**Kick-off: line-following toy robot**

A toy brand that sells only online wants a palm-sized robot figure that drives by itself along a black line drawn on white paper. The marker for the line comes in the box. Children from three up will use it indoors, on a table or the floor, in ordinary room light. It travels by parcel. The brand's returns are mostly toys that arrive cracked, lose an arm, or "won't follow the line", so those three matter most to us.

What it has to do:
- follow a line 6 to 6.5 mm wide through bends down to 40 mm radius
- run at 80 mm/s or more on a straight with fresh cells
- play for two hours on one set of cells, at 3 V nominal and no more than 0.15 W while driving
- have arms that a child can swing at least 100° forwards and backwards from hanging, and that stay where they are put
- light up its face when it is on, with one switch that a small child can find

Limits:
- no more than 100 mm high, 90 mm wide and 55 mm deep with the arms hanging
- no more than 80 g with cells
- survives toy drop tests from 850 mm onto a hard floor
- nothing a child can grip comes off under 70 N
- cells can be changed at home, but only with a tool; the fastener stays with its cover, and polarity is marked (IEC 62115)

We plan 200,000 a year. The aim is USD 4.00 ex works, packed, with cells and marker.

The maker is a toy moulder with hand assembly. Its moulds take two side slides at most, and its benches have screwdrivers, glue and soldering irons but no welding machines.

The designer's answer:

**Staying on a hand-drawn line**

The line decides the underside, so I start there. The cheapest follower has one sensor that hugs one edge and always runs one wheel or the other. With one wheel stopped, the robot's middle moves at half the speed of the driven wheel, so 80 mm/s on the paper would need 160 mm/s at the tyre. I take two sensors, one on each side of the line. On white both wheels run; a sensor that meets black stops the wheel on its own side, and the robot swings back.

That rule has one trap: if both sensors see black, both wheels stop for good. The sensors sit 19.9 mm ahead of the axle. In a 40 mm bend the line passes under them at about asin(19.9/40) = 30°, so a 6.5 mm line measures 6.5/cos 30° = 7.5 mm across the robot. With the sensors 9.5 mm apart, about 2 mm of white is left.

A steered front wheel with one drive motor would still need a second actuator and a linkage. Two driven wheels also take two motors, but no linkage. Their treads are 33.6 mm apart, so the robot can turn on a 16.8 mm radius at its middle, well inside 40 mm.

A programmed controller could do the switching, but the price aim speaks against it. A dual comparator and two MOSFETs do the same job with no programming. One trimmer a side, not in the model yet, is set on the bare chassis.

The front slides on two round skids moulded on the black sensor shroud. I estimate the centre of mass 4.9 mm ahead of the axle. The skids are 23.5 mm ahead of it, so they carry 4.9/23.5, a fifth of the weight, and the tyres keep the rest for grip. A tail skid 0.5 mm off the paper stops the robot from tipping back.

**Sixty-one to one between two wheels**

Small coreless motors, 6 mm across and 12 mm long, turn at 8,800 rpm on 3 V, and at about 80 % of that on sagging cells. On 16 mm tyres, 61:1 gives 8,800 × 0.8/61.2 = 115 rpm, or 96 mm/s before any drop under load.

Two stages would need 7.8:1 each, which is 78 teeth on ten. At module 0.3 that gear is 23 mm across, larger than the wheel. Four stages (10:36, then 14:36 three times) keep every gear within 11.3 mm across. The three compound gears share two axes: two run on a steel pin and one runs loose on the half axle itself.

The wheels leave 27.8 mm between them. Two motors end to end, with their shafts, take 32 mm. So I lay them parallel to the axle, one ahead of the other and lower, facing opposite ways, each reaching into the other's half of a case 23.2 mm wide. The motors are one part; the left one's leads are crossed.

Torque: with 67 g as my upper mass estimate, each tyre carries 0.66 × 0.8/2 = 0.26 N. At a friction of 0.6 it slips at 0.26 × 0.6 × 8 = 1.2 mN·m. The motor gives 0.04 mN·m at 30 mA, and four meshes pass about 65 %, so the wheel gets 0.04 × 61.2 × 0.65 = 1.6 mN·m. The tyre slips before the motor stalls. Even at stall, 3.2 mN·m puts only 3.2/5.4 = 0.6 N on the output tooth.

Case, lids and gears are moulded acetal, so the half axles run straight in 2.06 mm bores without bushes. The half axles are headed from stainless wire, because turning a collar and two seats 400,000 times a year would not suit the price. A lip on each lid lines up its bearing with the case's. The wheels are ABS, with pressed rubber tyres stretched on.

**Small cells and small children**

Two AAA cells weigh about 23 g, 15 g more than four LR44, and would take 67 g to 82 g, over the limit. One CR2032 is light, but at some 15 Ω inside it loses 1.8 V when both motors stall at 0.12 A. Four LR44, two pairs in parallel, give 3 V. Driving takes 2 × 18 mA for the motors, 6 for the sensors and 8 for the lamps: 50 mA at 2.5 V, or 0.125 W. Two hours at a mean of 40 mA take 80 mAh out of a nominal 240.

The cells lie in a bay in the back, with plus and minus moulded into its floor. The door has one M2 screw with a waist, running in a 1.7 mm hole that its thread can't drop through. It turns in a brass insert, which outlasts a thread in plastic. Each pair of cells returns through its own diode, so no pair charges the other. The latching chest switch cuts every load.

Children push toys along. At 0.3 m/s the motors spin at about 22,000 rpm and generate some 7.5 V, more than the comparator's 6.5 V, so a 5.1 V Zener diode sits across the rail.

**A figure trapped in its own seam**

A body moulded in one piece and open below fails at the mould: it is 54.8 mm wide at its widest and 51.8 at the bottom, so the core can't come out. Left and right halves would run a seam through face and button. I split body and head into front and rear halves of 1.4 mm ABS. Neck groove and shoulder seats then lie in the seam and open with the mould, and no tool needs more than two slides. Screws go in from behind and below.

The neck is keyed. A turning head would twist the lamp leads, which rise through its 13.6 mm bore.

Each arm is two glued shells on an 8 mm peg, with a flange caught inside the body. Plain plastic friction would change with every tenth of a millimetre, so an O-ring behind the seat is squeezed by 22 %. A 2 g arm needs about 0.3 mN·m to stay up; I expect at least 5. An arm that is knocked forwards or backwards swings instead of snapping.

In a fall, 67 g from 850 mm brings 0.56 J. Stopped within 4 mm, that is 140 N on average. A knock on the skids goes into a 1.6 mm roof in the base, and the shroud stays 0.3 mm clear of the sensors. A knock on the wheels lifts the gear case against two ribs under the cell bay, 0.2 mm above it. Pillars in the rear of the head back up the carrier behind the visor.

**Putting it together**

Shroud, closed drive, sensor board and main board go into the base, and the chassis can be tried on a line before it is covered. Then come chest with button and switch, the head, the arms and the back. Leads are soldered on the bench within each group. Chassis, chest, head and back meet at three plugs, and the cell leads have a loop that lets the back stand 25 mm off while it is plugged in. Seventeen tapping screws hold drive, boards, body and head together, so these can be repaired. The owner only ever opens the door.

**Against the brief**

- Line and bends: 2 mm of white left at 40 mm radius, by calculation between the sensors' middles. Their windows are 5 mm wide; if both see black, they must move apart. To be tested with the marker, whose ink must absorb infrared, and in room light.
- Speed: 96 mm/s calculated on fresh cells, not shown under load; it falls as they drain. If 8,800 rpm is the idle speed, 18 mA out of 60 at stall leaves 0.7 × 96 = 67 mm/s, a miss, and the motor must be a fifth faster at the same torque, as a lower gear ratio alone would pass 0.15 W before it gave 80 mm/s. The motor's curve must settle it.
- Supply: 3 V and 0.125 W, met by calculation. Two hours: to be tested, since button cells give less at this drain.
- Arms: 124° one way and 129° the other, until the tip meets the head; met. Holding friction: to be tested.
- Switch: one 7.9 mm chest button, met. Face light: met on fresh cells only; the lamps fade before the drive does, as 1.8 V hardly lights red LEDs, and need a step-up driver.
- Size: 90 high, 81 wide, 49 deep; met.
- Mass: 60 g nominal, 67 g at the upper estimate; met.
- Drops and parcel: to be tested; the packing isn't designed.
- 70 N: missed at the arms. Pulled outwards at its tip, an arm would put 70 × 30.7/32 = 67 MPa on a 7 mm peg, about where ABS yields in bending; the 8 mm peg takes 70 × 30.7/49 = 44 MPa, but about twice that at its 0.3 mm root fillet, which must grow. The same pull pries at the peg's seat in the body, which is only 2.9 mm long. Alone, the seat would bear 6 × 70 × 30.7/(8 × 2.9²) = 192 MPa at its edges, far more than ABS stands. The seat and the flange behind it are the weakest places I know of. A seat 6 mm long would bring that down to 45 MPa, but the flange already lies about 0.2 mm from the cell bay, so the shoulder or the bay has to move. Before release that room must be found, the seat and flange must get stronger, and an arm must withstand the 70 N pull. The model lacks the stronger seat and flange. A wheel needs 3 mm to leave its axle and the base leaves it 0.7. The tyre's hold is untried, and head, ears and door still need their sums.
- Cell door: tool, captive screw and marks; met.
- Cost: not costed; it must be before release. The comparators, the headed axles and the bearings without bushes serve it.

Some points stay open. The trimmers can't be reached once the body is closed, and the switching point still drifts somewhat as the cells drain: the base needs a screwdriver hole, the sensors a steady supply. The fine gears also have little overlap when all play is taken up; the worst case must be worked out, and the teeth deepened if they can slip.

design.py (build123d, millimetres) builds the pieces and their assembly, and ends with product, the parts list, where each made piece names the folder of its shop programs. Its other words: bodies: what moves as one, the first standing still; joins: how the copies of a body hold; joints: a tree, each at 0 in the pose drawn; holds_by: the pair that keeps a setting, or hand, or load; flexible: thin and springy; stops: copies that meet at the end of a range; couples: gears, screws, belts and cables; rolls: how it runs on the floor; cables: drawn only; order: each copy with the way it comes from, and how far; show: about six seconds of the product at work; along: threaded on before the wire is fixed; yearly: how many are made in a year; spec: the ratings, loads, sizes and flows of such a product; drives: what moves each axis. Part 1 of 2:

FILE: design.py
"""Line-following toy robot: moulded shells on a two-motor chassis. It faces -y; +x is its left."""

import math
from bisect import bisect
from functools import cache
from itertools import accumulate

from build123d import *


UP, DOWN, FRONT, BACK, LEFT = (0, 0, 1), (0, 0, -1), (0, -1, 0), (0, 1, 0), (1, 0, 0)
SIDES = (1, -1)

# Mouldings and screws
WALL, RIB, DRAFT, PLAY, LEAD_IN = 1.4, 1.2, 0.6, 0.1, 0.3
DISH = 0.1  # fall of a ring face that lies along the pull, for draft
TONGUE_IN, TONGUE_H = 0.75, 0.8  # lip of the seams
SCREW_D, SCREW_HEAD, SHORT_SCREW, LONG_SCREW = 2, 3.8, 6, 8
PILOT, CLEAR, BOSS, WELL, WELL_BOSS = 1.6, 2.2, 4, 4.2, 6.2
WAIST_D, WAIST_L, KEEPER_D = 1.5, 1.35, 1.7  # the door's screw runs free in a hole that its thread can't fall through
INSERT_D, INSERT_L, INSERT_PITCH = 3, 4, 0.4  # brass M2 insert for the door's screw
BOARD_T = 1
WIRE_D, WIRE_BEND, MOTOR_LANE, SIGNAL_LANE, CROSS_LANE = 0.6, 2, 15.1, 16.6, 11.8  # the loom

# Body: height, half width, half depth
SEAM_Z, TOP_Z, FULLNESS = 9, 50, 2.35
TRUNK = [(SEAM_Z, 25.9, 23.8), (13, 26.9, 24.4), (20, 27.4, 24.5), (25, 27, 24), (29, 26.1, 23), (33.5, 24.4, 21.7), (38, 21.9, 19.8), (42, 19.1, 17.5), (46, 15.9, 14.7), (TOP_Z, 12.3, 11.7)]
BODY_SCREWS = [(s * x, z) for x, z in ((9.5, 43.5), (21, 21.4)) for s in SIDES]
BODY_SPIGOT, BODY_LIP = 0.8, (12, 33)
CHEST_ARCS, CHEST_SLOT = [(4.7, 19.2, 21.4), (3.4, 16.2, 17.9)], 1  # half width, height of the ends and of the crown; styling, as the toy has lights and no sound
GUTTER_IN, GUTTER_OUT, GUTTER_DEPTH = 9.4, 11.2, 0.45  # the recess round the neck
BUTTON_Y, BUTTON_Z, BUTTON_TILT, BUTTON_D, BEZEL_D = -21.3, 38.9, 19, 7.9, 10.5
BUTTON_DOME = 0.8  # with it an adult's fingertip has 2.5 of stroke before it lands on the bezel
BUTTON_BACK, STEM_GRIP = -15, 0.9
SWITCH_W, SWITCH_H, SWITCH_OUT, SWITCH_STEM, SWITCH_TRAVEL, SWITCH_PIN, SWITCH_ROW = 5.8, 7, 10, 2.8, 2, 2, 4.5
SWITCH_BOARD_Y = BUTTON_BACK - STEM_GRIP + SWITCH_OUT
SWITCH_SCREWS = [(s * 7.8, -1.7) for s in SIDES]  # from the switch
SWITCH_PADS = [(-s * 1.2, -11.3) for s in SIDES]  # +3V and GND to the main board
CELL_SOCKET_AT, LAMP_SOCKET_AT = [(s * 5.5, -8.6) for s in SIDES]  # JST PH, 3 and 2 ways, on the back of the switch board

# Cell bay
CELL_D, CELL_H, BAY_Y, BAY_Z, BAY_R, BAY_WALL = 11.6, 5.4, 9.5, 33.3, 5.95, 1.3
POST_W, POST_TOP, BAY_END, END_WALL, END_TOP = 5, 18.3, 15.1, 1.1, 14.1
DOOR_W, DOOR_H, DOOR_R, DOOR_T, DOOR_TIP = 34.6, 13.4, 3, 1.9, 12.8
CONTACT_T, CONTACT_W, CONTACT_R, TAG_W = 0.15, 4.6, 0.3, 2.4
SPRING_WIRE, SPRING_BASE, SPRING_TIP, SPRING_TURNS, SPRING_FREE = 0.3, 4.6, 2.3, 3.5, 3.3  # conical, 0.8 N/mm: 0.9 N on cells of 5.0, 1.5 N on 5.4; it nests flat without a set
SIGN_X, SIGN_L, SIGN_W, SIGN_DEPTH = (5.8, 11.4), 2.6, 0.7, 0.3  # plus and minus in the bay's floor (IEC 62115)
STOP_X, STOP_Y, STOP_Z = 10, 3.6, 26.45  # ribs under the bay, 0.2 over the gear case: a fall on the wheels ends on them
CELL_X = POST_W / 2 + CONTACT_T + 0.1
DOOR_SEAT = POST_TOP + CONTACT_T + RIB

# Base: height, half width, half depth
BOWL = [(4.3, 21.3, 18.3), (5, 23.1, 20.2), (6, 24.3, 21.6), (7, 25.1, 22.6), (SEAM_Z + 0.4, 26, 23.9)]
FLOOR_Z, LIP_IN, LIP_TOP, LUG_Z, LUG_H = 5.6, 1.7, 10.2, 10.3, 6.4
FRONT_SCREWS, TAIL_Y, TAIL_Z = [(s * 12.4, -18.2) for s in SIDES], 18.3, 0.5
NOSE_W, NOSE_FRONT, NOSE_BOW, NOSE_BACK, NOSE_Z, NOSE_ROUND = 18.8, -21, 1, -8.3, 3, 0.5
SHROUD_W, SHROUD_FRONT, SHROUD_BACK, SHROUD_Z, SHROUD_TOP = 16.6, -18.6, -9.6, 2.2, 6.8
ROOF_W, ROOF_T, ROOF_GAP, SHROUD_SCREW_Y = 19.4, 1.6, 0.25, -18.1  # the shroud is screwed up against a roof in the base, which takes a fall on the skids
BAFFLE_W, BAFFLE_FRONT, BAFFLE_BACK, BAFFLE_Z = 5, -20, -16.5, 1
SKID_X, SKID_Y, SKID_D = 4.7, -17, 2.6
LED_D, LED_FLANGE, LED_PITCH = 3, 3.8, 2.54
SENSOR_W, SENSOR_D, SENSOR_H, SENSOR_PITCH = 6.4, 4.9, 6.5, 2.8  # reflective sensor ITR20001/T
SENSOR_SPACING, SENSOR_ROW = 9.5, -13.4  # one on each side of a 6 to 6.5 mm line, with room for its slant in a bend
SENSORS, SENSOR_FACE, SENSOR_LEDGE = [(s * SENSOR_SPACING / 2, SENSOR_ROW) for s in SIDES], 3.1, 0.7
POCKET_DRAFT, POCKET_MOUTH, WINDOW_RIM = 3, 1.5, 0.4  # each sensor's pocket runs on, out through the shroud's side
POCKET_FLOOR = SENSOR_FACE - 0.3  # clear of the sensors, so that no knock reaches their board
SENSOR_Y, DRIVE_SEAT, FOOT_T, FOOT_IN = -13.3, 10.7, 2, 8.2  # the sensors go down between the feet
DRIVE_SCREWS = [(s * 11.8, SENSOR_Y) for s in SIDES]
SENSOR_Z = DRIVE_SEAT + FOOT_T
SENSOR_PADS = [(x, -6.9) for x in (3.3, 1.1, -1.1, -3.3)]  # left line, plus, right line, minus
MAIN_Y, MAIN_Z, MAIN_W, MAIN_H, MAIN_NOTCH, MAIN_SCREW = 18.6, 9.5, 23, 16.2, (5.6, 7.6), (0, 10.4)
GUIDE, GUIDE_H, GUIDE_SLOT = (2.4, 3.2), 5, 1.15  # the slot takes a board of 0.9 to 1.1
PLUG_PITCH, SENSOR_SOCKET_AT, SUPPLY_SOCKET_AT = 2, (5, 10.6), (-5, 12.6)  # JST PH, 4 and 2 ways
MOTOR_PADS = [(s * x, 15) for s in SIDES for x in (2.7, 0.9)]  # switched side and +3V of the right motor, then of the left

# Wheels
AXLE_Y, WHEEL_D, WHEEL_X, WHEEL_W, RIM_D = 6.5, 16, 13.9, 5.8, 13
AXLE_D, AXLE_IN, AXLE_OUT, BEARING_D, TIGHT = 2, 1, 18.7, 2.06, 0.06
GEAR_SEAT_D, WHEEL_SEAT_D, KNURL_GRIP = 2.1, 1.9, 0.02  # knurled seats: the gear's stands above the journal and the wheel's below it, so that no bore is pushed over a knurl
AXLE_COLLAR_D, AXLE_COLLAR_T, HUB_X, HUB_GAP, TYRE_STRETCH = 3, 0.5, 15.6, 0.4, 0.03
ARCH_R, ARCH_T, ARCH_SPAN, ARCH_X = 8.6, 1.1, 76, 20.1  # wheel arch on each gear lid, which keeps the leads off the tyre

# Gear train: 10:36 and three times 14:36 make 61 to 1
MODULE, MOTOR_TEETH, PINION_TEETH, WHEEL_TEETH, SHIFT, BACKLASH = 0.3, 10, 14, 36, 0.3, 0.06
RATIO = WHEEL_TEETH / MOTOR_TEETH * (WHEEL_TEETH / PINION_TEETH) ** 3
FACE, LAYER, FIRST_LAYER, END_PLAY = 1.3, 1.7, 4.4, 0.15
TRAIN_RISE, PIN_ANGLE, MOTOR_ANGLE, PIN_L = 55, 18, 45, 10
PIN_AT = Vector(MODULE * (PINION_TEETH + WHEEL_TEETH) / 2, 0).rotate(Axis.Z, PIN_ANGLE)
MOTOR_AT = PIN_AT + Vector(MODULE * (MOTOR_TEETH + WHEEL_TEETH) / 2, 0).rotate(Axis.Z, MOTOR_ANGLE)
MOTOR_D, MOTOR_L, MOTOR_SHAFT, MOTOR_OUT, MOTOR_FACE, MOTOR_GRIP, MOTOR_RPM = 6, 12, 0.8, 4, 3, 5, 8800
CASE_HALF, CASE_WALL, CHAMBER_R, BARREL_R, LID_SCREW_AT = 11.6, 1.2, 5.8, 4, Vector(15, 0)
CASE_DRAFT, PIN_BOSS, PIN_GRIP, REGISTER_H, REGISTER_W = 0.8, 3.8, 0.04, 0.5, 0.9
OUTPUT_LAYER, PINION_L = FIRST_LAYER + 3 * LAYER, 2.9

# Head: a solid of revolution about the ears, as distance from the middle and radius
HEAD_Z = 69.9
SKULL = [(0, 20.1), (8, 19.3), (16, 16.2), (22, 12.2), (26, 9.1)]
CAP_LOW, CAP_END = 8, (22.2, 12.2)
VISOR = [(0, 2), (6, 2.1), (12, 2.6), (17, 3), (21, 1.7), (23.2, -2.3), (21.2, -6.6), (16.2, -9.1), (10.6, -7.8), (5, -5.8), (0, -5.3)]
VISOR_SUNK, VISOR_BEVEL, VISOR_BACK = 0.8, 1.6, 2.6
MOUTH, MOUTH_SLOT = [(2.7, -8.9), (3.9, -10.4), (2.7, -11.9)], 0.7  # width, height
EAR_X, EAR_D, EAR_TIP_D, EAR_H, LENS_D = SKULL[-1][0], 17, 15.6, 2.4, 11.6
TEMPLE_ROUND = 0.7  # the head's edge round each ear
EAR_NECK, EAR_FLANGE, FLANGE_T = 13.7, 15.2, 1
NECK_D = 18.7
NECK_GROOVE, NECK_BORE = 16.8, 13.6
HEAD_SCREWS, LAMPS = [(s * 15.5, 6.2) for s in SIDES], [(s * 12.5, -2.8) for s in SIDES]
EAR_LAMP_X, EAR_LAMP_Y, CRADLE_L, CRADLE_W = 17.1, 0.8, 2.2, 5.2  # an LED behind each ear lens
VISOR_POSTS, PILLAR_D = [(-7, 2.8), (7, 2.8), (0, -5.9)], 2.4

# Flippers, from the shoulder: length, half width, inner face, seam, outer face
SHOULDER_X, SHOULDER_Z, SHOULDER_TILT, FLIPPER_POSE, FLIPPER_WALL = 20.9, 39.6, 28, 2.5, 1.1
FLIPPER = [(-5.7, 7.6, 1.7, 4.2, 7.1), (0, 7.8, 1.8, 3.9, 7), (4, 8.1, 1.6, 4, 7.3), (8, 8.4, 1.3, 4.6, 8.1), (12, 8.6, 0.7, 5.3, 8.9), (16, 8.6, -0.4, 5.7, 9.4), (20, 8.1, -1.5, 5.6, 9.5), (24, 6.6, -1.6, 5.1, 8.9), (26.5, 5.1, -0.6, 4.8, 8.1), (30.7, 5.3, -0.8, 4.6, 8.3)]
FLIPPER_ENDS = dict(start=5.5, end=7, count=22)  # depths of the round ends
OVAL_AT, OVAL_L, OVAL_W, OVAL_FLOOR = 15.8, 13.6, 8.4, 7.5
STUB_D, COLLAR_H = 9.2, 0.5
PEG_D, PEG_CORE, PEG_FLANGE, PEG_ROOT, SEAT_DEPTH = 8, 3.2, 9.6, 0.3, 2.4  # the flange clears the cell bay by 0.2
SPINE_T, SPINE_TOP = 1, 4  # rib from the peg to the tip
SEAT_RAMP, COLLAR_RAMP = (1.5, 0.45), (1, 0.3)  # length and rise of the ramps at the seam that squeeze the O-ring as the shells close
RING_CORD, RING_ROOM = 1, 0.78  # O-ring behind the peg's flange, squeezed 22 %
DOWELS, DOWEL_D = [(6, 2.6, 4), (25, 1.5, 4.4)], 1.6  # place, floor and mouth of the socket


def slope(degrees=DRAFT):
    return math.tan(math.radians(degrees))


def aim(point, way):
    return Location(Plane(point, z_dir=way))


class Post(BasePartObject):
    """A round boss or core pin along z, d across where it starts; a negative draft narrows it."""

    def __init__(self, d, length, draft=DRAFT, mode=Mode.ADD):
        end = d / 2 + length * slope(draft)
        super().__init__(Solid.make_cone(d / 2, end, length) if draft else Solid.make_cylinder(d / 2, length), mode=mode)


class Bar(BasePartObject):
    """A rib or block along z, w by h where it starts; a negative draft narrows it."""

    def __init__(self, w, h, length, draft=DRAFT, mode=Mode.ADD):
        grow = 2 * length * slope(draft)
        ends = [Wire.make_rect(w, h), Wire.make_rect(w + grow, h + grow, Plane.XY.offset(length))]
        super().__init__(Solid.make_loft(ends, ruled=True) if draft else Solid.extrude(Face(ends[0]), (0, 0, length)), mode=mode)


def leaning(z, side, rise):
    """A level of a body half, which rises (1) or falls (-1) away from the seam by the draft."""
    return Plane((0, 0, z), x_dir=LEFT, z_dir=(0, side * rise * slope(), 1))


def slab(x0, x1, y0, y1, z0, z1):
    return Solid.make_box(abs(x1 - x0), abs(y1 - y0), abs(z1 - z0), Plane((min(x0, x1), min(y0, y1), min(z0, z1))))


# ---------------------------------------------------------------- lofted skins


def section(x, y0, y1, z0, z1, n, mid, draft, side):
    """The outline across X at x: y0 to y1 wide at height mid, z0 to z1 high, as full as n. Both halves lean in from mid by the draft."""
    y, half, edges = (y0 + y1) / 2, (y1 - y0) / 2, []
    for high in (z1 - mid, z0 - mid):
        lean = min(draft * abs(high), 0.6 * half)
        turns = [k * math.pi / 400 for k in range(401)]
        rise = [abs(math.sin(t)) ** (2 / n) if 0 < k < 400 else 0 for k, t in enumerate(turns)]
        fine = [Vector(x, y + (half - lean * r) * math.copysign(abs(math.cos(t)) ** (2 / n), math.cos(t)), mid + high * r) for t, r in zip(turns, rise)]
        run = [0, *accumulate((b - a).length for a, b in zip(fine, fine[1:]))]
        spots = [(bisect(run, s := run[-1] * k / 12) - 1, s) for k in range(1, 12)]
        points = [fine[0], *(fine[i] + (fine[i + 1] - fine[i]) * ((s - run[i]) / (run[i + 1] - run[i])) for i, s in spots), fine[-1]]
        ways = [Vector(0, -lean, way * high).normalized() * (run[-1] / 12) for way in (1, -1)]
        edges.append(Edge.make_spline(points, ways, parameters=list(range(13)), scale=False))
    return Wire([edges[side < 0], Edge.make_line((x, y0, mid), (x, y1, mid))] if side else edges)


def dome(row, depth):
    """Rows that close an end on an ellipsoid of that depth."""
    x, y0, y1, z0, z1, n, mid = row
    shares = (0.1, 0.2, 0.3, 0.4, 0.5, 0.6, 0.7, 0.8)
    return [(x + depth * (1 - math.sqrt(1 - f * f)), y0 * f, y1 * f, mid + (z0 - mid) * f, mid + (z1 - mid) * f, n, mid) for f in shares]


def even(rows, count):
    """Rows at even steps, on curves that pass through the given ones and never overshoot them."""
    steps = [math.hypot(b[0] - a[0], max(abs(v - u) for u, v in zip(a[1:5], b[1:5]))) for a, b in zip(rows, rows[1:])]
    rates = [[(v - u) / h for u, v in zip(a, b)] for a, b, h in zip(rows, rows[1:], steps)]
    slopes = [rates[0], *([2 * p * q / (p + q) if p * q > 0 else 0 for p, q in zip(a, b)] for a, b in zip(rates, rates[1:])), rates[-1]]
    out = []
    for i in range(count):
        s, k = i * sum(steps) / (count - 1), 0
        while k < len(steps) - 1 and s > steps[k]:
            s, k = s - steps[k], k + 1
        t, h = s / steps[k], steps[k]
        out.append([(1 + 2 * t) * (1 - t) ** 2 * a + t * (1 - t) ** 2 * h * p + t * t * (3 - 2 * t) * b + t * t * (t - 1) * h * q for a, b, p, q in zip(rows[k], rows[k + 1], slopes[k], slopes[k + 1])])
    return out


def laid(rows, wall=0, start=None, end=None, count=10):
    """The rows of a skin, or of the room one wall inside it, which runs past an open end."""
    if wall:
        near = [(rows[max(k - 1, 0)], rows[min(k + 1, len(rows) - 1)]) for k in range(len(rows))]
        rows = [(r[0], *(r[i] + wall * math.hypot(1, (b[i] - a[i]) / (b[0] - a[0])) * (1 if i % 2 else -1) for i in range(1, 5)), *r[5:]) for r, (a, b) in zip(rows, near)]
    for way, depth in ((1, start), (-1, end)):
        first, *rest = rows[::way]
        first = (first[0] + way * (wall if depth else -0.2 * bool(wall)), *first[1:])
        rows = ((dome(first, way * max(depth - wall, 1)) if depth else [first]) + rest)[::way]
    return even(rows, count)


def skin(rows, wall=0, side=0, at=Plane.XY, **shape):
    """A smooth solid along X through rows (x, y0, y1, z0, z1, n, mid). side: 1 or -1 gives the half above or below mid; a room reaches a little past it."""
    rows = [(*r[:6], r[6] - 0.3 * side * bool(wall)) for r in laid(rows, wall, **shape)]
    return Solid.make_loft([at * section(*r, slope(1.5), side) for r in rows])


UPRIGHT = Plane((0, 0, 0), x_dir=UP, z_dir=FRONT)


def upright(rows):
    return [(z, -w, w, -d, d, FULLNESS, 0) for z, w, d in rows]


@cache
def trunk(side, wall=0):
    return skin(upright(TRUNK), wall, side, UPRIGHT)


@cache
def bowl(rows):
    return skin(upright(rows), at=UPRIGHT, count=2 * len(rows) - 2)


FLIPPER_ROWS = [(x, -w, w, inner, outer, 2, seam) for x, w, inner, seam, outer in FLIPPER]


@cache
def paddle(side, wall=0):
    return skin(FLIPPER_ROWS, wall, side, **FLIPPER_ENDS)


@cache
def skull_line(inset=0):
    """The head's profile from ear to ear, in (x, radius), that far under its skin."""
    points = [(-x, r) for x, r in SKULL[:0:-1]] + SKULL
    line = Edge.make_spline([Vector(p) for p in points])
    spots = [line.position_at(k / 12) + line.tangent_at(k / 12).rotate(Axis.Z, -90) * inset for k in range(13)]
    return Edge.make_spline(spots) if inset else line


@cache
def skull(inset=0, start=90, sweep=360):
    """The head as a solid, swept about X from an angle that counts from the back (0) over the crown (90)."""
    line = skull_line(inset)
    a, b = line.position_at(0), line.position_at(1)
    outline = Wire([line, *Wire.make_polygon([b, (b.X, 0), (a.X, 0), a], close=False).edges()])
    return Solid.revolve(Face(outline).rotate(Axis.X, start), sweep, Axis.X)


def on_skull(x, z, inset):
    """The point of the face at x, z."""
    line = [skull_line(inset).position_at(k / 100) for k in range(101)]
    k = bisect([p.X for p in line], x)
    r = line[k - 1].Y + (line[k].Y - line[k - 1].Y) * (x - line[k - 1].X) / (line[k].X - line[k - 1].X)
    return Vector(x, -math.sqrt(r * r - z * z), z)


def visor_line(grow, y=0, inset=None):
    """The visor's outline, grown all round: flat at y, or laid on the face."""
    line = Edge.make_spline([Vector(p) for p in VISOR + [(-x, z) for x, z in VISOR[-2:0:-1]]], periodic=True)
    flat = [line.position_at(k / 40) + line.tangent_at(k / 40).rotate(Axis.Z, 90) * grow for k in range(40)]
    points = [Vector(p.X, y, p.Y) if inset is None else on_skull(p.X, p.Y, inset) for p in flat]
    return Wire([Edge.make_spline(points, periodic=True, parameters=list(range(41)))])


def seam_lip(outer, inner, height):
    """A strip of the seam between two lines of (x, z), standing toward the front."""
    a, b = ([Vector(x, 0, z) for x, z in line] for line in (outer, inner))
    strip = Solid.extrude(Face(Wire([Edge.make_spline(a), Edge.make_line(a[-1], b[-1]), Edge.make_spline(b), Edge.make_line(b[0], a[0])])), (0, -height, 0))
    return [strip, strip.mirror(Plane.YZ)]


def body_seam(inset, more=0):
    rows = laid(upright(TRUNK), inset, count=120)
    heights = [BODY_LIP[0] - more + (BODY_LIP[1] - BODY_LIP[0] + 2 * more) * k / 6 for k in range(7)]
    return [(rows[bisect([r[0] for r in rows], z)][2], z) for z in heights]


def head_seam(inset, more=0):
    spots = [skull_line(inset).position_at(0.72 - more + (0.16 + 2 * more) * k / 4) for k in range(5)]
    return [(p.X, -p.Y) for p in spots]


def crown(side, lift=0):
    """What lies above the edge of the cap, which falls toward that side by the draft."""
    x, rise = CAP_END[0], CAP_END[1] - CAP_LOW
    r = (x * x + rise * rise) / (2 * rise)
    return Pos(0, 0, CAP_LOW) * Rot(side * DRAFT, 0, 0) * Solid.make_cylinder(r - lift, 100, Plane((0, 50, r), x_dir=UP, z_dir=FRONT))


# ---------------------------------------------------------------- head, about the middle of the ears

NECK_TOP = TOP_Z - HEAD_Z + PLAY / 2
NECK_SEAT = NECK_TOP - WALL - 2 * PLAY
NECK_END = NECK_SEAT - RIB
EAR_INSIDE = EAR_X - RIB - PLAY
LENS_X = EAR_INSIDE - PLAY - 2 * FLANGE_T


def ear_ends(x):
    """What lies between the two ear seats, which are shallow cones for draft."""
    r, far = EAR_NECK / 2, 30
    fall = DISH * (far - r) / 2
    outline = [(0, -x - DISH), (r - 2, -x - DISH), (far, fall - x), (far, x - fall), (r - 2, x + DISH), (0, x + DISH)]
    return Solid.revolve(Face(Wire.make_polygon([(along, 0, radius) for radius, along in outline])), 360, Axis.X)


def head_half(side, room):
    """A half of the head with its neck, and the seats of ears and cap."""
    with BuildPart() as shell:
        add(skull(0, 90 * side, 180))
        add(ear_ends(EAR_X), mode=Mode.INTERSECT)
        fillet([edge for edge in shell.edges() if edge.length > EAR_D and edge.bounding_box().size.X < DISH], TEMPLE_ROUND)
    with BuildPart() as half:
        with BuildSketch(Plane.YZ):
            r, groove = NECK_D / 2, NECK_GROOVE / 2
            Polygon((0, NECK_END), (NECK_BORE / 2 - 0.2, NECK_END), (r + 0.2, NECK_END + DISH), (r + 0.2, NECK_SEAT - DISH), (groove, NECK_SEAT), (groove, NECK_TOP), (r, NECK_TOP + DISH), (r, -14), (0, -14), align=None)
        revolve(axis=Axis.Z)
        split(bisect_by=Plane.XZ, keep=Keep.TOP if side > 0 else Keep.BOTTOM)
        add(shell.part)
        add(room, mode=Mode.SUBTRACT)
        with Locations((0, 0, NECK_END - 1)):
            Post(NECK_BORE, 10, 0, Mode.SUBTRACT)
        with Locations(*[aim((s * (EAR_INSIDE - 0.5), 0, 0), (s, 0, 0)) for s in SIDES]):
            Post(EAR_NECK + 2 * PLAY, 3, 0, Mode.SUBTRACT)
        add(crown(side), mode=Mode.SUBTRACT)
    return half.part


def make_head_front():
    with BuildPart() as room:
        add(skull(WALL, 0))
        add(ear_ends(EAR_INSIDE), mode=Mode.INTERSECT)
        with Locations(*[aim((x, -2 * RIB, z), FRONT) for x, z in HEAD_SCREWS]):
            Post(BOSS, 15, mode=Mode.SUBTRACT)
    with BuildPart() as front:
        add(head_half(1, room.part))
        window = [visor_line(0, -4), visor_line(0, inset=VISOR_SUNK), visor_line(VISOR_BEVEL, inset=-0.25), visor_line(VISOR_BEVEL, -25)]
        add(Solid.make_loft(window, ruled=True), mode=Mode.SUBTRACT)
        with BuildSketch(Plane.XZ.offset(10)):
            for width, z in MOUTH:
                with Locations((0, z)):
                    SlotOverall(width, MOUTH_SLOT)
        extrude(amount=10, mode=Mode.SUBTRACT)
        with Locations(*[aim((x, -2 * RIB, z), FRONT) for x, z in HEAD_SCREWS]):
            Post(PILOT, 9.5, -DRAFT, Mode.SUBTRACT)
        add(seam_lip(head_seam(TONGUE_IN - PLAY, 0.005), head_seam(WALL + 0.5, 0.005), TONGUE_H + PLAY), mode=Mode.SUBTRACT)
    return front.part


def make_head_rear():
    pillars = [aim((x, 1.5 * PLAY - RIB, z), BACK) for x, z in VISOR_POSTS]  # they take a push on the visor off the LED carrier
    with BuildPart() as room:
        add(skull(WALL, 180))
        add(ear_ends(EAR_INSIDE), mode=Mode.INTERSECT)
        with Locations(*[aim((x, 0, z), BACK) for x, z in HEAD_SCREWS]):
            Post(WELL_BOSS, 18, mode=Mode.SUBTRACT)
        with Locations(*pillars):
            Post(PILLAR_D, 21, mode=Mode.SUBTRACT)
    with BuildPart() as rear:
        add(head_half(-1, room.part))
        add(seam_lip(head_seam(TONGUE_IN), head_seam(WALL - 0.05), TONGUE_H))
        with Locations(*pillars):
            Post(PILLAR_D, RIB)
        with Locations(*[aim((x, RIB, z), BACK) for x, z in HEAD_SCREWS]):
            Post(WELL, 20, mode=Mode.SUBTRACT)
            Cylinder(CLEAR / 2, 4, mode=Mode.SUBTRACT)
        add(slab(-RIB / 2 - PLAY, RIB / 2 + PLAY, NECK_GROOVE / 2 + PLAY, 12, NECK_END - 1, NECK_SEAT + PLAY), mode=Mode.SUBTRACT)  # keyway
    return rear.part


def make_head_cap():
    with BuildPart() as room:
        add(skull(WALL, -90))
        for x, z in HEAD_SCREWS:
            with Locations((x, -RIB / 2, z)):
                Bar(BOSS + 0.6, RIB - 0.04, 12, mode=Mode.SUBTRACT)
    with BuildPart() as cap:
        add(skull(0, -90))
        for side in SIDES:
            add(crown(side, PLAY / 2), mode=Mode.INTERSECT)
        add(room.part, mode=Mode.SUBTRACT)
        for x, z in HEAD_SCREWS:  # lugs on the head's screws
            with Locations((x, -RIB / 2, z)):
                Bar(BOSS + 0.6, RIB - 0.04, 5)
                Bar(BOSS + 0.6, RIB - 0.04, -BOSS / 2 - 0.2, 0)
                Cylinder(CLEAR / 2, 4, rotation=(90, 0, 0), mode=Mode.SUBTRACT)
    return cap.part


def make_visor():
    with BuildPart() as flange:
        extrude(Face(visor_line(1, -3)), amount=20, dir=FRONT)
        Box(2 * (max(x for x, z in VISOR) + PLAY), 60, 60, mode=Mode.INTERSECT)
        add(skull(WALL + PLAY / 2, 0), mode=Mode.INTERSECT)
    with BuildPart() as visor:
        extrude(Face(visor_line(-PLAY, -4)), amount=20, dir=FRONT)
        add(skull(VISOR_SUNK, 0), mode=Mode.INTERSECT)
        add(flange.part)
        add(skull(VISOR_BACK, 0), mode=Mode.SUBTRACT)
    return visor.part


def make_ear_ring():
    inside = EAR_INSIDE - PLAY - EAR_X
    with BuildPart() as ring:
        with BuildSketch(Plane.XZ) as cut:
            Polygon((LENS_D / 2, inside - FLANGE_T), (EAR_FLANGE / 2, inside - FLANGE_T), (EAR_FLANGE / 2, inside), (EAR_NECK / 2, inside), (EAR_NECK / 2, 0), (EAR_D / 2, 0), (EAR_D / 2 - 0.02, 0.4), (EAR_TIP_D / 2, EAR_H), (LENS_D / 2 + 0.05, EAR_H), align=None)
            chamfer(cut.vertices().group_by(Axis.Y)[-1] + [cut.vertices().group_by(Axis.Y)[0].sort_by(Axis.X)[0]], 0.3)
        revolve(axis=Axis.Z)
    return ring.part


def make_ear_lens():
    height = EAR_X + EAR_H - 0.4 - LENS_X
    with BuildPart() as lens:
        Post(EAR_NECK + 0.3, FLANGE_T, 0)
        Post(LENS_D - PLAY / 2, height, -DRAFT)
        chamfer(lens.edges().sort_by(Axis.Z)[-1], 0.3)
        Post(LENS_D - 2 * RIB, height - RIB, -1, Mode.SUBTRACT)
    return lens.part


def make_led_carrier():
    with BuildPart() as carrier:
        with BuildSketch(Plane.XZ.offset(RIB)):
            with Locations((0, -1.2)):
                Ellipse(16.5, 6.6)
            Rectangle(2 * (EAR_LAMP_X + FLANGE_T + CRADLE_L), CRADLE_W)
            for (x, z), (lamp_x, lamp_z) in zip(HEAD_SCREWS, LAMPS):
                with Locations(Pos((x + lamp_x) / 2, (z + lamp_z) / 2) * Rot(0, 0, math.degrees(math.atan2(z - lamp_z, x - lamp_x)))):
                    SlotCenterToCenter(math.hypot(x - lamp_x, z - lamp_z), BOSS + 0.6)
        extrude(amount=RIB)
        with Locations(*[aim((x, -2 * RIB, z), FRONT) for x, z in VISOR_POSTS]):
            Post(PILLAR_D, 16, -DRAFT)  # posts that hold the visor in its window
        add(skull(VISOR_BACK + 0.02, 0), mode=Mode.INTERSECT)
        with Locations(*[aim((x, -2 * RIB, z), FRONT) for x, z in LAMPS]):
            Post(LED_D + 2, 1.2, -2)
            Cylinder((LED_D + PLAY) / 2, 6, mode=Mode.SUBTRACT)
        with Locations(*[aim((x, -RIB, z), FRONT) for x, z in HEAD_SCREWS]):
            Cylinder(CLEAR / 2, 4, mode=Mode.SUBTRACT)
        with Locations(*[Pos(s * (EAR_LAMP_X + FLANGE_T + CRADLE_L / 2), -RIB, 0) * Rot(-90, 0, 0) for s in SIDES]):  # cradles for the ears' LEDs
            Bar(CRADLE_L, CRADLE_W, RIB + EAR_LAMP_Y + 0.8, 0)
            with Locations((0, 0, RIB + EAR_LAMP_Y)):
                Cylinder((LED_D + PLAY) / 2, CRADLE_L, rotation=(0, 90, 0), mode=Mode.SUBTRACT)
                Bar(CRADLE_L, LED_D + PLAY, 1, 5, Mode.SUBTRACT)
    return carrier.part


# ---------------------------------------------------------------- body, about the floor under its middle


def shoulder(side):
    """x runs down the flipper, z outward along its pivot."""
    return Rot(0, 0, 90 - 90 * side) * Pos(SHOULDER_X, 0, SHOULDER_Z) * Rot(0, 90 - SHOULDER_TILT, 0)


BEZEL = Pos(0, BUTTON_Y, BUTTON_Z) * Rot(90 - BUTTON_TILT, 0, 0)


@cache
def trunk_room(side):
    """The inside of a body half, with the seats of the shoulders and the lugs for the base."""
    with BuildPart() as room:
        add(trunk(side, WALL))
        split(bisect_by=leaning(TOP_Z - WALL, side, -1), keep=Keep.BOTTOM)
        for s in SIDES:
            with Locations(shoulder(s) * Pos(0, s * side, 2 - SEAT_DEPTH) * Rot(90 * s * side, 0, 0)):
                Bar(PEG_FLANGE + 1.2, 4, 16, mode=Mode.SUBTRACT)
        for x, y in FRONT_SCREWS if side > 0 else [(0, TAIL_Y)]:
            with Locations(Pos(x, y + side * (BOSS + 0.2) / 2, LUG_Z + LUG_H / 2) * Rot(90 * side, 0, 0)):
                Bar(BOSS + 0.2, LUG_H - 0.04, 9, mode=Mode.SUBTRACT)
    return room.part


def ramps(side):
    """What a body half gives up at the seam of each shoulder, so that seat and collar slip in between the O-ring and the stub."""
    wedges = []
    for s in SIDES:
        for face, way, (length, rise), half in ((-SEAT_DEPTH, 1, SEAT_RAMP, PEG_FLANGE / 2 + 0.4), (COLLAR_H, -1, COLLAR_RAMP, STUB_D / 2 + 0.3)):
            outline = [(-half, 0, face + way * rise), (-half, -2 * s * side * length, face - way * rise), (-half, 0, face - way * rise)]
            wedges.append(shoulder(s) * Solid.extrude(Face(Wire.make_polygon(outline)), (2 * half, 0, 0)))
    return wedges


def body_half(side, outside, room):
    with BuildPart() as collars:
        with Locations(*[shoulder(s) * Pos(0, 0, -1.5) for s in SIDES]):
            Post(STUB_D + 0.4, 1.5 + COLLAR_H, 0)
        split(bisect_by=Plane.XZ, keep=Keep.TOP if side > 0 else Keep.BOTTOM)
    with BuildPart() as half:
        add(outside)
        add(collars.part)
        add(room, mode=Mode.SUBTRACT)
        split(bisect_by=leaning(TOP_Z - 0.01, side, -1), keep=Keep.BOTTOM)
        split(bisect_by=leaning(SEAM_Z + 0.02, side, 1), keep=Keep.TOP)
        with Locations((0, 0, TOP_Z - WALL - 0.2)):
            Post(NECK_GROOVE + 2 * PLAY, 3, 0, Mode.SUBTRACT)
        with BuildSketch(Plane.XZ):
            floor, high = TOP_Z - GUTTER_DEPTH, TOP_Z + GUTTER_DEPTH
            Polygon((GUTTER_IN - 0.2, high), (GUTTER_IN + 0.2, floor), (GUTTER_OUT - 0.2, floor), (GUTTER_OUT + 0.2, high), align=None)
        revolve(axis=Axis.Z, mode=Mode.SUBTRACT)
        with Locations(*[shoulder(s) for s in SIDES]):
            Cylinder(PEG_D / 2 + PLAY, 2 * SEAT_DEPTH + 1, mode=Mode.SUBTRACT)
            with Locations((0, 0, COLLAR_H - PEG_ROOT)):
                Post(PEG_D, PEG_ROOT, 45, Mode.SUBTRACT)
        add(ramps(side), mode=Mode.SUBTRACT)
        with Locations(*[(x, y, LUG_Z - 0.1) for x, y in (FRONT_SCREWS if side > 0 else [(0, TAIL_Y)])]):
            Post(PILOT, LUG_H + 0.3, -DRAFT, Mode.SUBTRACT)
    return half.part


def make_body_front():
    with BuildPart() as bezel:
        with BuildSketch(Plane.XZ):
            with BuildLine():
                Polyline((BEZEL_D / 2 + 5.2, -5.2), (0, -5.2), (0, -0.3), (BUTTON_D / 2, -0.3), (BEZEL_D / 2 - 0.3, 0), (BEZEL_D / 2, -0.15))
                RadiusArc((BEZEL_D / 2, -0.15), (BEZEL_D / 2 + 5.2, -5.2), -11)
            make_face()
        revolve(axis=Axis.Z)
    with BuildPart() as outside:
        add(trunk(1))
        add(BEZEL * bezel.part)
    switch_screws = [aim((x, SWITCH_BOARD_Y, BUTTON_Z + z), FRONT) for x, z in SWITCH_SCREWS]
    body_screws = [aim((x, BODY_SPIGOT, z), FRONT) for x, z in BODY_SCREWS]
    with BuildPart() as room:
        add(trunk_room(1))
        with Locations(*switch_screws, *body_screws):
            Post(BOSS, 22, mode=Mode.SUBTRACT)
    with BuildPart() as front:
        add(body_half(1, outside.part, room.part))
        with Locations(*body_screws):
            Post(BOSS, BODY_SPIGOT)
        for screws, depth in ((switch_screws, 9.5), (body_screws[:2], 12), (body_screws[2:], 14)):
            with Locations(*screws):
                Post(PILOT, depth, -DRAFT, Mode.SUBTRACT)
        with Locations(aim((0, BUTTON_BACK + 1, BUTTON_Z), FRONT)):
            Post(BUTTON_D + 0.4, 10, -DRAFT, Mode.SUBTRACT)
        with BuildSketch(Plane.XZ.offset(20)):
            for half, ends, top in CHEST_ARCS:
                SlotArc(Edge.make_three_point_arc((-half, ends), (0, top), (half, ends)), CHEST_SLOT)
        extrude(amount=6, mode=Mode.SUBTRACT)
        add(seam_lip(body_seam(TONGUE_IN - PLAY, 0.2), body_seam(WALL + 0.5, 0.2), TONGUE_H + PLAY), mode=Mode.SUBTRACT)
    return front.part


def trough(r, half):
    """The cells' trough along x, open to the back with draft."""
    with BuildPart() as part:
        with BuildSketch(Plane.YZ):
            with BuildLine():
                ThreePointArc((BAY_Y, BAY_Z + r), (BAY_Y - r, BAY_Z), (BAY_Y, BAY_Z - r))
                Polyline((BAY_Y, BAY_Z - r), (BAY_Y + 16, BAY_Z - r - 16 * slope()), (BAY_Y + 16, BAY_Z + r + 16 * slope()), (BAY_Y, BAY_Z + r))
            make_face()
        extrude(amount=half + 1, both=True)
        with Locations(Pos(0, END_TOP, BAY_Z) * Rot(-90, 0, 0) * Pos(0, 0, -14)):
            Bar(2 * half - 28 * slope(), 30, 30, mode=Mode.INTERSECT)
    return part.part


def door_layer(grow, depth, draft=0):
    """The door's outline, from that deep under the back outward."""
    with BuildPart() as layer:
        with BuildSketch(Plane.XZ.offset(-6)):
            with Locations((0, BAY_Z)):
                RectangleRounded(DOOR_W + 2 * grow, DOOR_H + 2 * grow, DOOR_R + grow)
        extrude(amount=-20, taper=-draft)
        add(Pos(0, -depth, 0) * trunk(-1), mode=Mode.SUBTRACT)
    return layer.part


def saddles():
    """Room for the spring contacts, over and behind the bay's end walls."""
    low, high, outside = BAY_Z - CONTACT_W / 2 - PLAY, BAY_Z + CONTACT_W / 2 + PLAY, BAY_END + END_WALL
    return [slab(s * x, s * (outside + 1), y, END_TOP + 5, low, high) for s in SIDES for x, y in ((BAY_END - 1, END_TOP), (outside + 0.01, END_TOP - 2.5))]


def make_body_rear():
    body_screws = [aim((x, 0, z), BACK) for x, z in BODY_SCREWS]
    with BuildPart() as room:
        add(trunk_room(-1))
        with Locations(*body_screws):
            Post(WELL_BOSS, 22, 0.8, Mode.SUBTRACT)
        add(trough(BAY_R + BAY_WALL, BAY_END + END_WALL), mode=Mode.SUBTRACT)
        with Locations(*[Pos(x, BAY_Y - 5.5, z - 3.6) * Rot(-90, 0, 0) for x, z in BODY_SCREWS[:2]]):
            Bar(4.6, 5, 16, mode=Mode.SUBTRACT)  # webs from the upper wells to the bay
        with Locations(*[Pos(s * STOP_X, STOP_Y, STOP_Z + 2) * Rot(-90, 0, 0) for s in SIDES]):
            Bar(RIB, 4, BAY_Y - STOP_Y, mode=Mode.SUBTRACT)  # stops over the gear case
        add(door_layer(1.6, DOOR_T + 1.7), mode=Mode.SUBTRACT)  # ledge for the door
        with Locations(Pos(0, NECK_GROOVE / 2 + 2 * PLAY, TOP_Z - WALL) * Rot(-90, 0, 0)):
            Bar(RIB, 2 * RIB, 4, mode=Mode.SUBTRACT)  # key for the neck
    with BuildPart() as bay:
        add(trough(BAY_R, BAY_END))
        with Locations(Pos(0, POST_TOP, BAY_Z) * Rot(90, 0, 0)):
            post = Bar(POST_W, POST_W, 17, mode=Mode.PRIVATE)
        add(post.solid().chamfer(CONTACT_R, None, post.edges().group_by(Axis.Y)[-1]), mode=Mode.SUBTRACT)
    with BuildPart() as signs:
        with BuildSketch(Plane.XZ.offset(-BAY_Y)):
            with Locations(*[(s * x, BAY_Z) for x in SIGN_X for s in SIDES]):
                Rectangle(SIGN_L, SIGN_W)
            with Locations(*[(s * SIGN_X[0], BAY_Z) for s in SIDES]):
                Rectangle(SIGN_W, SIGN_L)
        extrude(amount=BAY_R + BAY_WALL)
        add(trough(BAY_R + SIGN_DEPTH, BAY_END), mode=Mode.INTERSECT)
    with BuildPart() as rear:
        add(body_half(-1, trunk(-1), room.part))
        add(seam_lip(body_seam(TONGUE_IN), body_seam(WALL - 0.05), TONGUE_H))
        with Locations(*body_screws):
            Post(BOSS + 2 * PLAY, BODY_SPIGOT, -5, Mode.SUBTRACT)
            Post(CLEAR, 3, 0, Mode.SUBTRACT)
            with Locations((0, 0, BODY_SPIGOT + RIB)):
                Post(WELL, 22, mode=Mode.SUBTRACT)
        add([bay.part, signs.part], mode=Mode.SUBTRACT)
        add(door_layer(-PLAY, DOOR_T, 1), mode=Mode.SUBTRACT)
        add(saddles(), mode=Mode.SUBTRACT)
        with Locations(Pos(0, 22, BAY_Z - DOOR_H / 2) * Rot(-90, 0, 0)):
            Bar(6, 1.4, 3, mode=Mode.SUBTRACT)  # notch for a fingernail
        with Locations(aim((0, POST_TOP, BAY_Z), FRONT)):
            Post(INSERT_D, INSERT_L - CONTACT_T, -DRAFT, Mode.SUBTRACT)
            Post(CLEAR + 0.2, SHORT_SCREW, -DRAFT, Mode.SUBTRACT)
        with Locations(aim((0, POST_TOP - SHORT_SCREW - RIB, BAY_Z), FRONT)):
            Post(2.8, 10, mode=Mode.SUBTRACT)
        add(slab(-POST_W / 2 - 0.16, -POST_W / 2 - 1.3, 1, BAY_Y - 4, BAY_Z - TAG_W / 2 - 0.3, BAY_Z + TAG_W / 2 + 0.3), mode=Mode.SUBTRACT)  # window for the plus tag
    return rear.part


def make_cell_door():
    with BuildPart() as door:
        add(door_layer(-1.5 * PLAY, DOOR_T - PLAY / 2))
        split(bisect_by=Plane.XZ.offset(-DOOR_TIP), keep=Keep.BOTTOM)
        with Locations(aim((0, DOOR_SEAT - RIB, BAY_Z), BACK)):
            Post(WELL_BOSS + 0.4, 5)
        with Locations(*[Pos(0, BAY_Y + 5.2, BAY_Z + s * (POST_W / 2 + 0.8)) * Rot(-90, 0, 0) for s in SIDES]):
            Bar(2 * (CELL_X + 2 * CELL_H) - 1, 1.1, 9)  # ribs that keep the cells down
        add(trunk(-1), mode=Mode.INTERSECT)
        with Locations(aim((0, DOOR_SEAT, BAY_Z), BACK)):
            Post(WELL, 4, mode=Mode.SUBTRACT)
            Cylinder(KEEPER_D / 2, 4, mode=Mode.SUBTRACT)
    return door.part


def make_button():
    """Along z from its inner end; +y is up."""
    r = BUTTON_D**2 / 8 / BUTTON_DOME + BUTTON_DOME / 2
    centre = Pos(0, 0, BUTTON_BACK - BUTTON_Y) * Rot(-BUTTON_TILT, 0, 0) * Pos(0, 0, BUTTON_DOME - r) * Rot(90, 0, -90)
    with BuildPart() as room:
        Post(BUTTON_D - 2, 10, -DRAFT)
        add(centre * Solid.make_sphere(r - RIB), mode=Mode.INTERSECT)
        with PolarLocations(0, 2, angular_range=180):
            Bar(BUTTON_D, 1, 10, mode=Mode.SUBTRACT)
    with BuildPart() as button:
        Post(BUTTON_D + 0.1, 10, -DRAFT)
        add(centre * Solid.make_sphere(r), mode=Mode.INTERSECT)
        fillet(button.faces().filter_by(GeomType.SPHERE).edges(), 0.4)
        Bar(BUTTON_D + 2.2, 2.6, WALL, 0)  # ears that keep it on the switch's stem
        add(room.part, mode=Mode.SUBTRACT)
        Bar(SWITCH_STEM - TIGHT, SWITCH_STEM - TIGHT, STEM_GRIP, 0, Mode.SUBTRACT)
    return button.part


# ---------------------------------------------------------------- flippers, about the shoulder


def make_flipper_inner():
    with BuildPart() as room:
        add(paddle(-1, FLIPPER_WALL))
        for x, floor, mouth in DOWELS:
            with Locations(aim((x, 0, mouth), DOWN)):
                Post(DOWEL_D + 1.9, 7, mode=Mode.SUBTRACT)
        with Locations(aim((0, 0, SPINE_TOP), DOWN)):
            Post(PEG_D - 1, 3, mode=Mode.SUBTRACT)
        with Locations(Pos(DOWELS[1][0] / 2, 0, SPINE_TOP) * Rot(180, 0, 0)):
            Bar(DOWELS[1][0], SPINE_T, 7, mode=Mode.SUBTRACT)
    with BuildPart() as inner:
        with BuildSketch(Plane.XZ) as cut:
            seat, stub = -SEAT_DEPTH - RING_ROOM, COLLAR_H
            Polygon((0, seat - WALL), (PEG_FLANGE / 2, seat - WALL), (PEG_FLANGE / 2, seat), (PEG_D / 2, seat), (PEG_D / 2, stub), (STUB_D / 2, stub), (STUB_D / 2 + PLAY, 3.4), (0, 3.4), align=None)
            fillet(cut.vertices().group_by(Axis.Y)[2].sort_by(Axis.X)[0], PEG_ROOT)
            chamfer(cut.vertices().group_by(Axis.Y)[0].sort_by(Axis.X)[-1], LEAD_IN)
        revolve(axis=Axis.Z)
        add(paddle(-1))
        add(room.part, mode=Mode.SUBTRACT)
        with Locations((0, 0, seat)):
            Post(PEG_CORE, SPINE_TOP - seat, mode=Mode.SUBTRACT)
        for x, floor, mouth in DOWELS:
            with Locations((x, 0, floor)):
                Post(DOWEL_D + PLAY, mouth - floor, mode=Mode.SUBTRACT)
    return inner.part


def make_flipper_outer():
    with BuildPart() as room:
        add(paddle(1, FLIPPER_WALL))
        with BuildSketch(Plane.XY.offset(OVAL_FLOOR - FLIPPER_WALL)):
            with Locations((OVAL_AT, 0)):
                Ellipse(OVAL_L / 2 + 1, OVAL_W / 2 + 1)
        extrude(amount=4, mode=Mode.SUBTRACT)
    with BuildPart() as oval:
        with BuildSketch(Plane.XY.offset(OVAL_FLOOR)):
            with Locations((OVAL_AT, 0)):
                Ellipse(OVAL_L / 2, OVAL_W / 2)
        extrude(amount=4)
        with Locations((OVAL_AT, 0, OVAL_FLOOR)):
            Bar(RIB, 12, 0.9, -5, Mode.SUBTRACT)  # the bar across the oval
    with BuildPart() as outer:
        add(paddle(1))
        add(room.part, mode=Mode.SUBTRACT)
        add(oval.part, mode=Mode.SUBTRACT)
        for (x, floor, mouth), root in zip(DOWELS, (7, 7.8)):
            with Locations((x, 0, floor + 0.3)):
                Post(DOWEL_D - 0.04, root - floor - 0.3)
    return outer.part


# ---------------------------------------------------------------- base and sensor shroud, about the floor


BASE_SCREWS = [aim((x, y, LUG_Z - 2 * RIB), DOWN) for x, y in FRONT_SCREWS + [(0, TAIL_Y)]]
SHROUD_SCREW = Pos(0, SHROUD_SCREW_Y, SHROUD_TOP + ROOF_T)


def shroud_plan(grow=0):
    with BuildSketch() as plan:
        with Locations((0, (SHROUD_FRONT + SHROUD_BACK) / 2)):
            RectangleRounded(SHROUD_W + 2 * grow, SHROUD_BACK - SHROUD_FRONT + 2 * grow, 0.6 + grow)
        with Locations((0, (BAFFLE_FRONT + BAFFLE_BACK) / 2)):
            RectangleRounded(BAFFLE_W + 2 * grow, BAFFLE_BACK - BAFFLE_FRONT + 2 * grow, 0.6 + grow)
    return plan.sketch


def shroud_socket():
    """The shroud's room in the base, open from below."""
    with BuildPart() as socket:
        extrude(Plane.XY.offset(SHROUD_TOP) * shroud_plan(PLAY), amount=-SHROUD_TOP, taper=-DRAFT)
        with Locations(aim((0, BAFFLE_FRONT, SHROUD_TOP), DOWN)):  # room for the scar of the shroud's gate
            Bar(3.4, 1, SHROUD_TOP)
    return socket.part

def make_base():
    _, w, d = TRUNK[0]
    guides = [aim((s * MAIN_W / 2, MAIN_Y - BOARD_T / 2, MAIN_Z + GUIDE_H), DOWN) for s in SIDES]  # for the main board
    with BuildPart() as room:
        add(bowl(((FLOOR_Z, 21.2, 18.6), (6.6, 22.5, 20.2), (8, 23, 20.9), (LIP_TOP + 0.4, w - LIP_IN - 0.95, d - LIP_IN - 0.95))))
        with Locations(*[aim((x, y, LUG_Z), DOWN) for x, y in FRONT_SCREWS], aim((0, TAIL_Y, LUG_Z - RIB), DOWN)):
            Post(WELL_BOSS, 7, mode=Mode.SUBTRACT)
        with Locations(*[aim((x, y, DRIVE_SEAT), DOWN) for x, y in DRIVE_SCREWS]):
            Post(BOSS + 0.8, 6, mode=Mode.SUBTRACT)
        with Locations(*guides):
            Bar(*GUIDE, 9, mode=Mode.SUBTRACT)
        with Locations(aim((0, (NOSE_BACK - d) / 2, SHROUD_TOP + ROOF_T), DOWN)):  # roof over the shroud, tied to the front wall and the four bosses
            Bar(ROOF_W, NOSE_BACK + d, 4, mode=Mode.SUBTRACT)
    with BuildPart() as nose:
        with BuildSketch(Plane.XY.offset(NOSE_Z)) as plan:
            with BuildLine():
                Polyline((NOSE_W / 2, NOSE_FRONT), (NOSE_W / 2, NOSE_BACK), (-NOSE_W / 2, NOSE_BACK), (-NOSE_W / 2, NOSE_FRONT))
                ThreePointArc((-NOSE_W / 2, NOSE_FRONT), (0, NOSE_FRONT - NOSE_BOW), (NOSE_W / 2, NOSE_FRONT))
            make_face()
            fillet(plan.vertices(), 1)
        extrude(amount=4.5, taper=-2)
        fillet(nose.faces().sort_by(Axis.Z)[0].edges(), NOSE_ROUND)
    with BuildPart() as base:
        add(bowl(tuple(BOWL)))
        add(nose.part)
        fillet(base.edges(Select.NEW).filter_by_position(Axis.Z, BOWL[0][0] + PLAY, SEAM_Z), NOSE_ROUND)
        with BuildSketch(Plane.YZ):  # the rim rises with the draft of the shells' lower edges
            Polygon((0, SEAM_Z), (30, SEAM_Z + 30 * slope()), (30, 20), (-30, 20), (-30, SEAM_Z + 30 * slope()), align=None)
        extrude(amount=30, both=True, mode=Mode.SUBTRACT)
        add(bowl(((SEAM_Z - 0.5, w - LIP_IN, d - LIP_IN), (LIP_TOP, w - LIP_IN - 0.05, d - LIP_IN - 0.05))))
        with Locations((0, TAIL_Y, TAIL_Z)):  # tail skid round the rear screw
            Post(WELL_BOSS + 0.2, 6.5, 1)
        fillet(base.faces().sort_by(Axis.Z)[0].edges(), 0.5)
        add(room.part, mode=Mode.SUBTRACT)
        with Locations(*[aim((x, y, LUG_Z), DOWN) for x, y in FRONT_SCREWS]):
            Post(BOSS - 1.1, 0.5, 0)
        with Locations(*[aim((x, y, DRIVE_SEAT), DOWN) for x, y in DRIVE_SCREWS]):
            Post(BOSS + 0.8, 1)
        with Locations(*guides):
            Bar(*GUIDE, GUIDE_H + 0.5)
        with Locations((0, MAIN_Y - BOARD_T / 2, MAIN_Z - 0.3)):  # the board hangs on its screw, clear of the slots' floor
            Bar(MAIN_W + 4 * PLAY, GUIDE_SLOT, GUIDE_H + 1, mode=Mode.SUBTRACT)
            with Locations((0, 0, GUIDE_H - LEAD_IN)):
                Bar(MAIN_W + 4 * PLAY, GUIDE_SLOT, 1, 25, Mode.SUBTRACT)
        with Locations(*BASE_SCREWS):
            Post(WELL, 9, mode=Mode.SUBTRACT)
            Cylinder(CLEAR / 2, 6, mode=Mode.SUBTRACT)
        with Locations(*[aim((x, y, DRIVE_SEAT), DOWN) for x, y in DRIVE_SCREWS]):
            Post(PILOT, LONG_SCREW - FOOT_T - BOARD_T + 0.4, -DRAFT, Mode.SUBTRACT)
        add(shroud_socket(), mode=Mode.SUBTRACT)
        with Locations((0, SENSOR_ROW, SHROUD_TOP)):  # the sensors pass through the roof
            Bar(SENSOR_SPACING + SENSOR_W + 2 * ROOF_GAP, SENSOR_D + 2 * ROOF_GAP, ROOF_T, mode=Mode.SUBTRACT)
        with Locations(SHROUD_SCREW):
            Cylinder(CLEAR / 2, 2 * ROOF_T, mode=Mode.SUBTRACT)
        with BuildSketch():
            with Locations((0, AXLE_Y - 1.1)):
                RectangleRounded(2 * (WHEEL_X + 1), 16.4, 1)  # the gear case's belly
            with Locations(*[(s * (WHEEL_X + WHEEL_W / 2), AXLE_Y) for s in SIDES]):
                RectangleRounded(WHEEL_W + 1.4, WHEEL_D + 1.2, 1.5)
            with Locations(*[(s * (CASE_HALF + ARCH_X) / 2, AXLE_Y - ARCH_R - ARCH_T + 1.7) for s in SIDES]):
                RectangleRounded(ARCH_X - CASE_HALF + 0.6, 4, 0.4)  # the foot of each wheel arch
        extrude(amount=LIP_TOP + 1, mode=Mode.SUBTRACT)
        for s in SIDES:  # the lip stops short of the wheels
            add(slab(s * (WHEEL_X + 2), s * 27, AXLE_Y + 2.5, AXLE_Y + 11, SEAM_Z, LIP_TOP + 1), mode=Mode.SUBTRACT)
    return base.part


def sensor_pocket(x, y):
    """It places the sensor by its inner end, and is open at the shroud's side, where the base shuts it in."""
    with BuildPart() as pocket:
        with Locations((x + math.copysign(POCKET_MOUTH / 2, x), y, POCKET_FLOOR)):
            Bar(SENSOR_W + PLAY + POCKET_MOUTH, SENSOR_D + PLAY, SHROUD_TOP - POCKET_FLOOR, POCKET_DRAFT)
    return pocket.part


def make_sensor_shroud():
    with BuildPart() as shroud:
        extrude(Plane.XY.offset(FLOOR_Z) * shroud_plan(), amount=SHROUD_Z - FLOOR_Z, taper=DRAFT)
        extrude(Plane.XY.offset(FLOOR_Z) * shroud_plan(), amount=SHROUD_TOP - FLOOR_Z)
        chamfer(shroud.faces().sort_by(Axis.Z)[-1].edges(), LEAD_IN)
        with BuildSketch(Plane.XY.offset(BAFFLE_Z)):
            with Locations((0, (BAFFLE_FRONT + BAFFLE_BACK) / 2)):
                RectangleRounded(BAFFLE_W - 0.2, BAFFLE_BACK - BAFFLE_FRONT - 0.2, 0.6)
            with Locations((0, BAFFLE_BACK + 2)):
                Rectangle(RIB, 6)  # screen between the two pairs
        extrude(amount=SHROUD_Z - BAFFLE_Z)
        with Locations(*[(s * SKID_X, SKID_Y, SKID_D / 2) for s in SIDES]):
            Sphere(SKID_D / 2)
            Post(SKID_D, SHROUD_Z - SKID_D / 2, 0)
        with Locations((0, SENSOR_ROW, SHROUD_Z)):
            Bar(SHROUD_W - 2 * PLAY, SENSOR_D + RIB, -WINDOW_RIM, 0)  # rim round the windows
        add([sensor_pocket(*at) for at in SENSORS], mode=Mode.SUBTRACT)
        with Locations(*[(x, y, POCKET_FLOOR) for x, y in SENSORS]):  # a window under each sensor
            Bar(SENSOR_W - 2 * SENSOR_LEDGE, SENSOR_D - 2 * SENSOR_LEDGE, SHROUD_Z - WINDOW_RIM - POCKET_FLOOR, 0, Mode.SUBTRACT)
        with Locations(SHROUD_SCREW * Rot(180, 0, 0)):
            Post(PILOT, SHORT_SCREW + 0.5, -DRAFT, Mode.SUBTRACT)
    return shroud.part


# ---------------------------------------------------------------- drive

AXLE = Pos(0, AXLE_Y, WHEEL_D / 2)
TRAIN = Location(Plane((0, 0, 0), x_dir=Vector(FRONT).rotate(Axis.X, -TRAIN_RISE), z_dir=LEFT))
TRAINS = [TRAIN, TRAIN * Rot(180, 0, 0)]  # the right train is the left one turned over
BOARD_BOSS = Vector(0, MAIN_Y - BOARD_T - AXLE_Y, MAIN_Z + MAIN_SCREW[1] - WHEEL_D / 2)  # the main board's seat, from the axle


def teeth(count, shift):
    """An involute gear's outline, 20 degrees, with a tooth on +x."""
    pitch, angle = MODULE * count / 2, math.radians(20)
    base, tip, root = pitch * math.cos(angle), pitch + MODULE * (1 + shift), pitch - MODULE * (1.25 - shift)
    involute = lambda r: math.tan(a := math.acos(min(base / r, 1))) - a
    half = lambda r: (math.pi / 2 + 2 * shift * math.tan(angle) - BACKLASH / 2 / MODULE) / count + involute(pitch) - involute(r)
    edges = []
    for k in range(count):
        at = lambda r, a: Vector(r * math.cos(a + 2 * math.pi * k / count), r * math.sin(a + 2 * math.pi * k / count))
        radii = [root, (root + tip) / 2, tip]
        rise, fall = [at(r, -half(r)) for r in radii], [at(r, half(r)) for r in radii[::-1]]
        edges += [Edge.make_three_point_arc(*rise), Edge.make_line(rise[-1], fall[0]), Edge.make_three_point_arc(*fall), Edge.make_line(fall[-1], at(root, 2 * math.pi / count - half(root)))]
    return Face(Wire(edges))


def make_motor_pinion():
    """It is pressed on until it is flush with the shaft's end."""
    with BuildPart() as pinion:
        extrude(teeth(MOTOR_TEETH, SHIFT), amount=PINION_L)
        Post(MOTOR_SHAFT - 0.02, PINION_L, 0, Mode.SUBTRACT)
        Post(MOTOR_SHAFT + 0.3, 0.3, -33, Mode.SUBTRACT)
    return pinion.part


def make_compound_gear():
    with BuildPart() as gear:
        extrude(teeth(WHEEL_TEETH, -SHIFT), amount=FACE)
        extrude(teeth(PINION_TEETH, SHIFT), amount=2 * LAYER - END_PLAY)
        Post(BEARING_D, 2 * LAYER, 0, Mode.SUBTRACT)
    return gear.part


def make_output_gear():
    """It goes on from the axle's inner end, hub first, as far as the collar."""
    length = CASE_HALF - END_PLAY - OUTPUT_LAYER
    with BuildPart() as gear:
        extrude(teeth(WHEEL_TEETH, -SHIFT), amount=FACE)
        Post(4.4, length, 0)
        Post(GEAR_SEAT_D - KNURL_GRIP, length, 0, Mode.SUBTRACT)
        with Locations((0, 0, length - LEAD_IN)):
            Post(GEAR_SEAT_D - KNURL_GRIP, LEAD_IN, 25, Mode.SUBTRACT)
    return gear.part


def axle_line():
    """Radius and length from the inner end: journal, seat of the gear, collar, journal, seat of the wheel."""
    collar, step, point = CASE_HALF - END_PLAY, HUB_X - PLAY, 0.25
    line = [(AXLE_D - 2 * point, AXLE_IN), (AXLE_D, AXLE_IN + point), (AXLE_D, OUTPUT_LAYER), (GEAR_SEAT_D, OUTPUT_LAYER + PLAY), (GEAR_SEAT_D, collar), (AXLE_COLLAR_D, collar),
            (AXLE_COLLAR_D, collar + AXLE_COLLAR_T), (AXLE_D, collar + AXLE_COLLAR_T), (AXLE_D, step - PLAY), (WHEEL_SEAT_D, step), (WHEEL_SEAT_D, AXLE_OUT - point), (WHEEL_SEAT_D - 2 * point, AXLE_OUT)]
    return [(0, 0), *[(d / 2, round(x - AXLE_IN, 2)) for d, x in line], (0, AXLE_OUT - AXLE_IN)]


def make_half_axle():
    with BuildPart() as axle:
        with BuildSketch(Plane.XZ):
            Polygon(*axle_line(), align=None)
        revolve(axis=Axis.Z)
    return axle.part


def flipped(point):
    return Vector(point.X, -point.Y)


def case_plan(grow=0):
    """The gear chamber's outline: arcs round the gears, the motors and the lid's screw, joined by tangents."""
    motor_r = MOTOR_D / 2 + 0.2
    rounds = [(Vector(), CHAMBER_R), (flipped(MOTOR_AT), motor_r), (LID_SCREW_AT, 1.4), (MOTOR_AT, motor_r)]
    pairs = list(zip(rounds, rounds[1:] + rounds[:1]))
    normals = [(b - a).normalized().rotate(Axis.Z, -math.degrees(math.acos((ra - rb) / (b - a).length))) for (a, ra), (b, rb) in pairs]
    edges = []
    for ((a, ra), (b, rb)), before, after in zip(pairs, normals[-1:] + normals, normals):
        edges.append(Edge.make_three_point_arc(*(a + way.normalized() * (ra + grow) for way in (before, before + after, after))))
        edges.append(Edge.make_line(a + after * (ra + grow), b + after * (rb + grow)))
    return Face(Wire(edges))
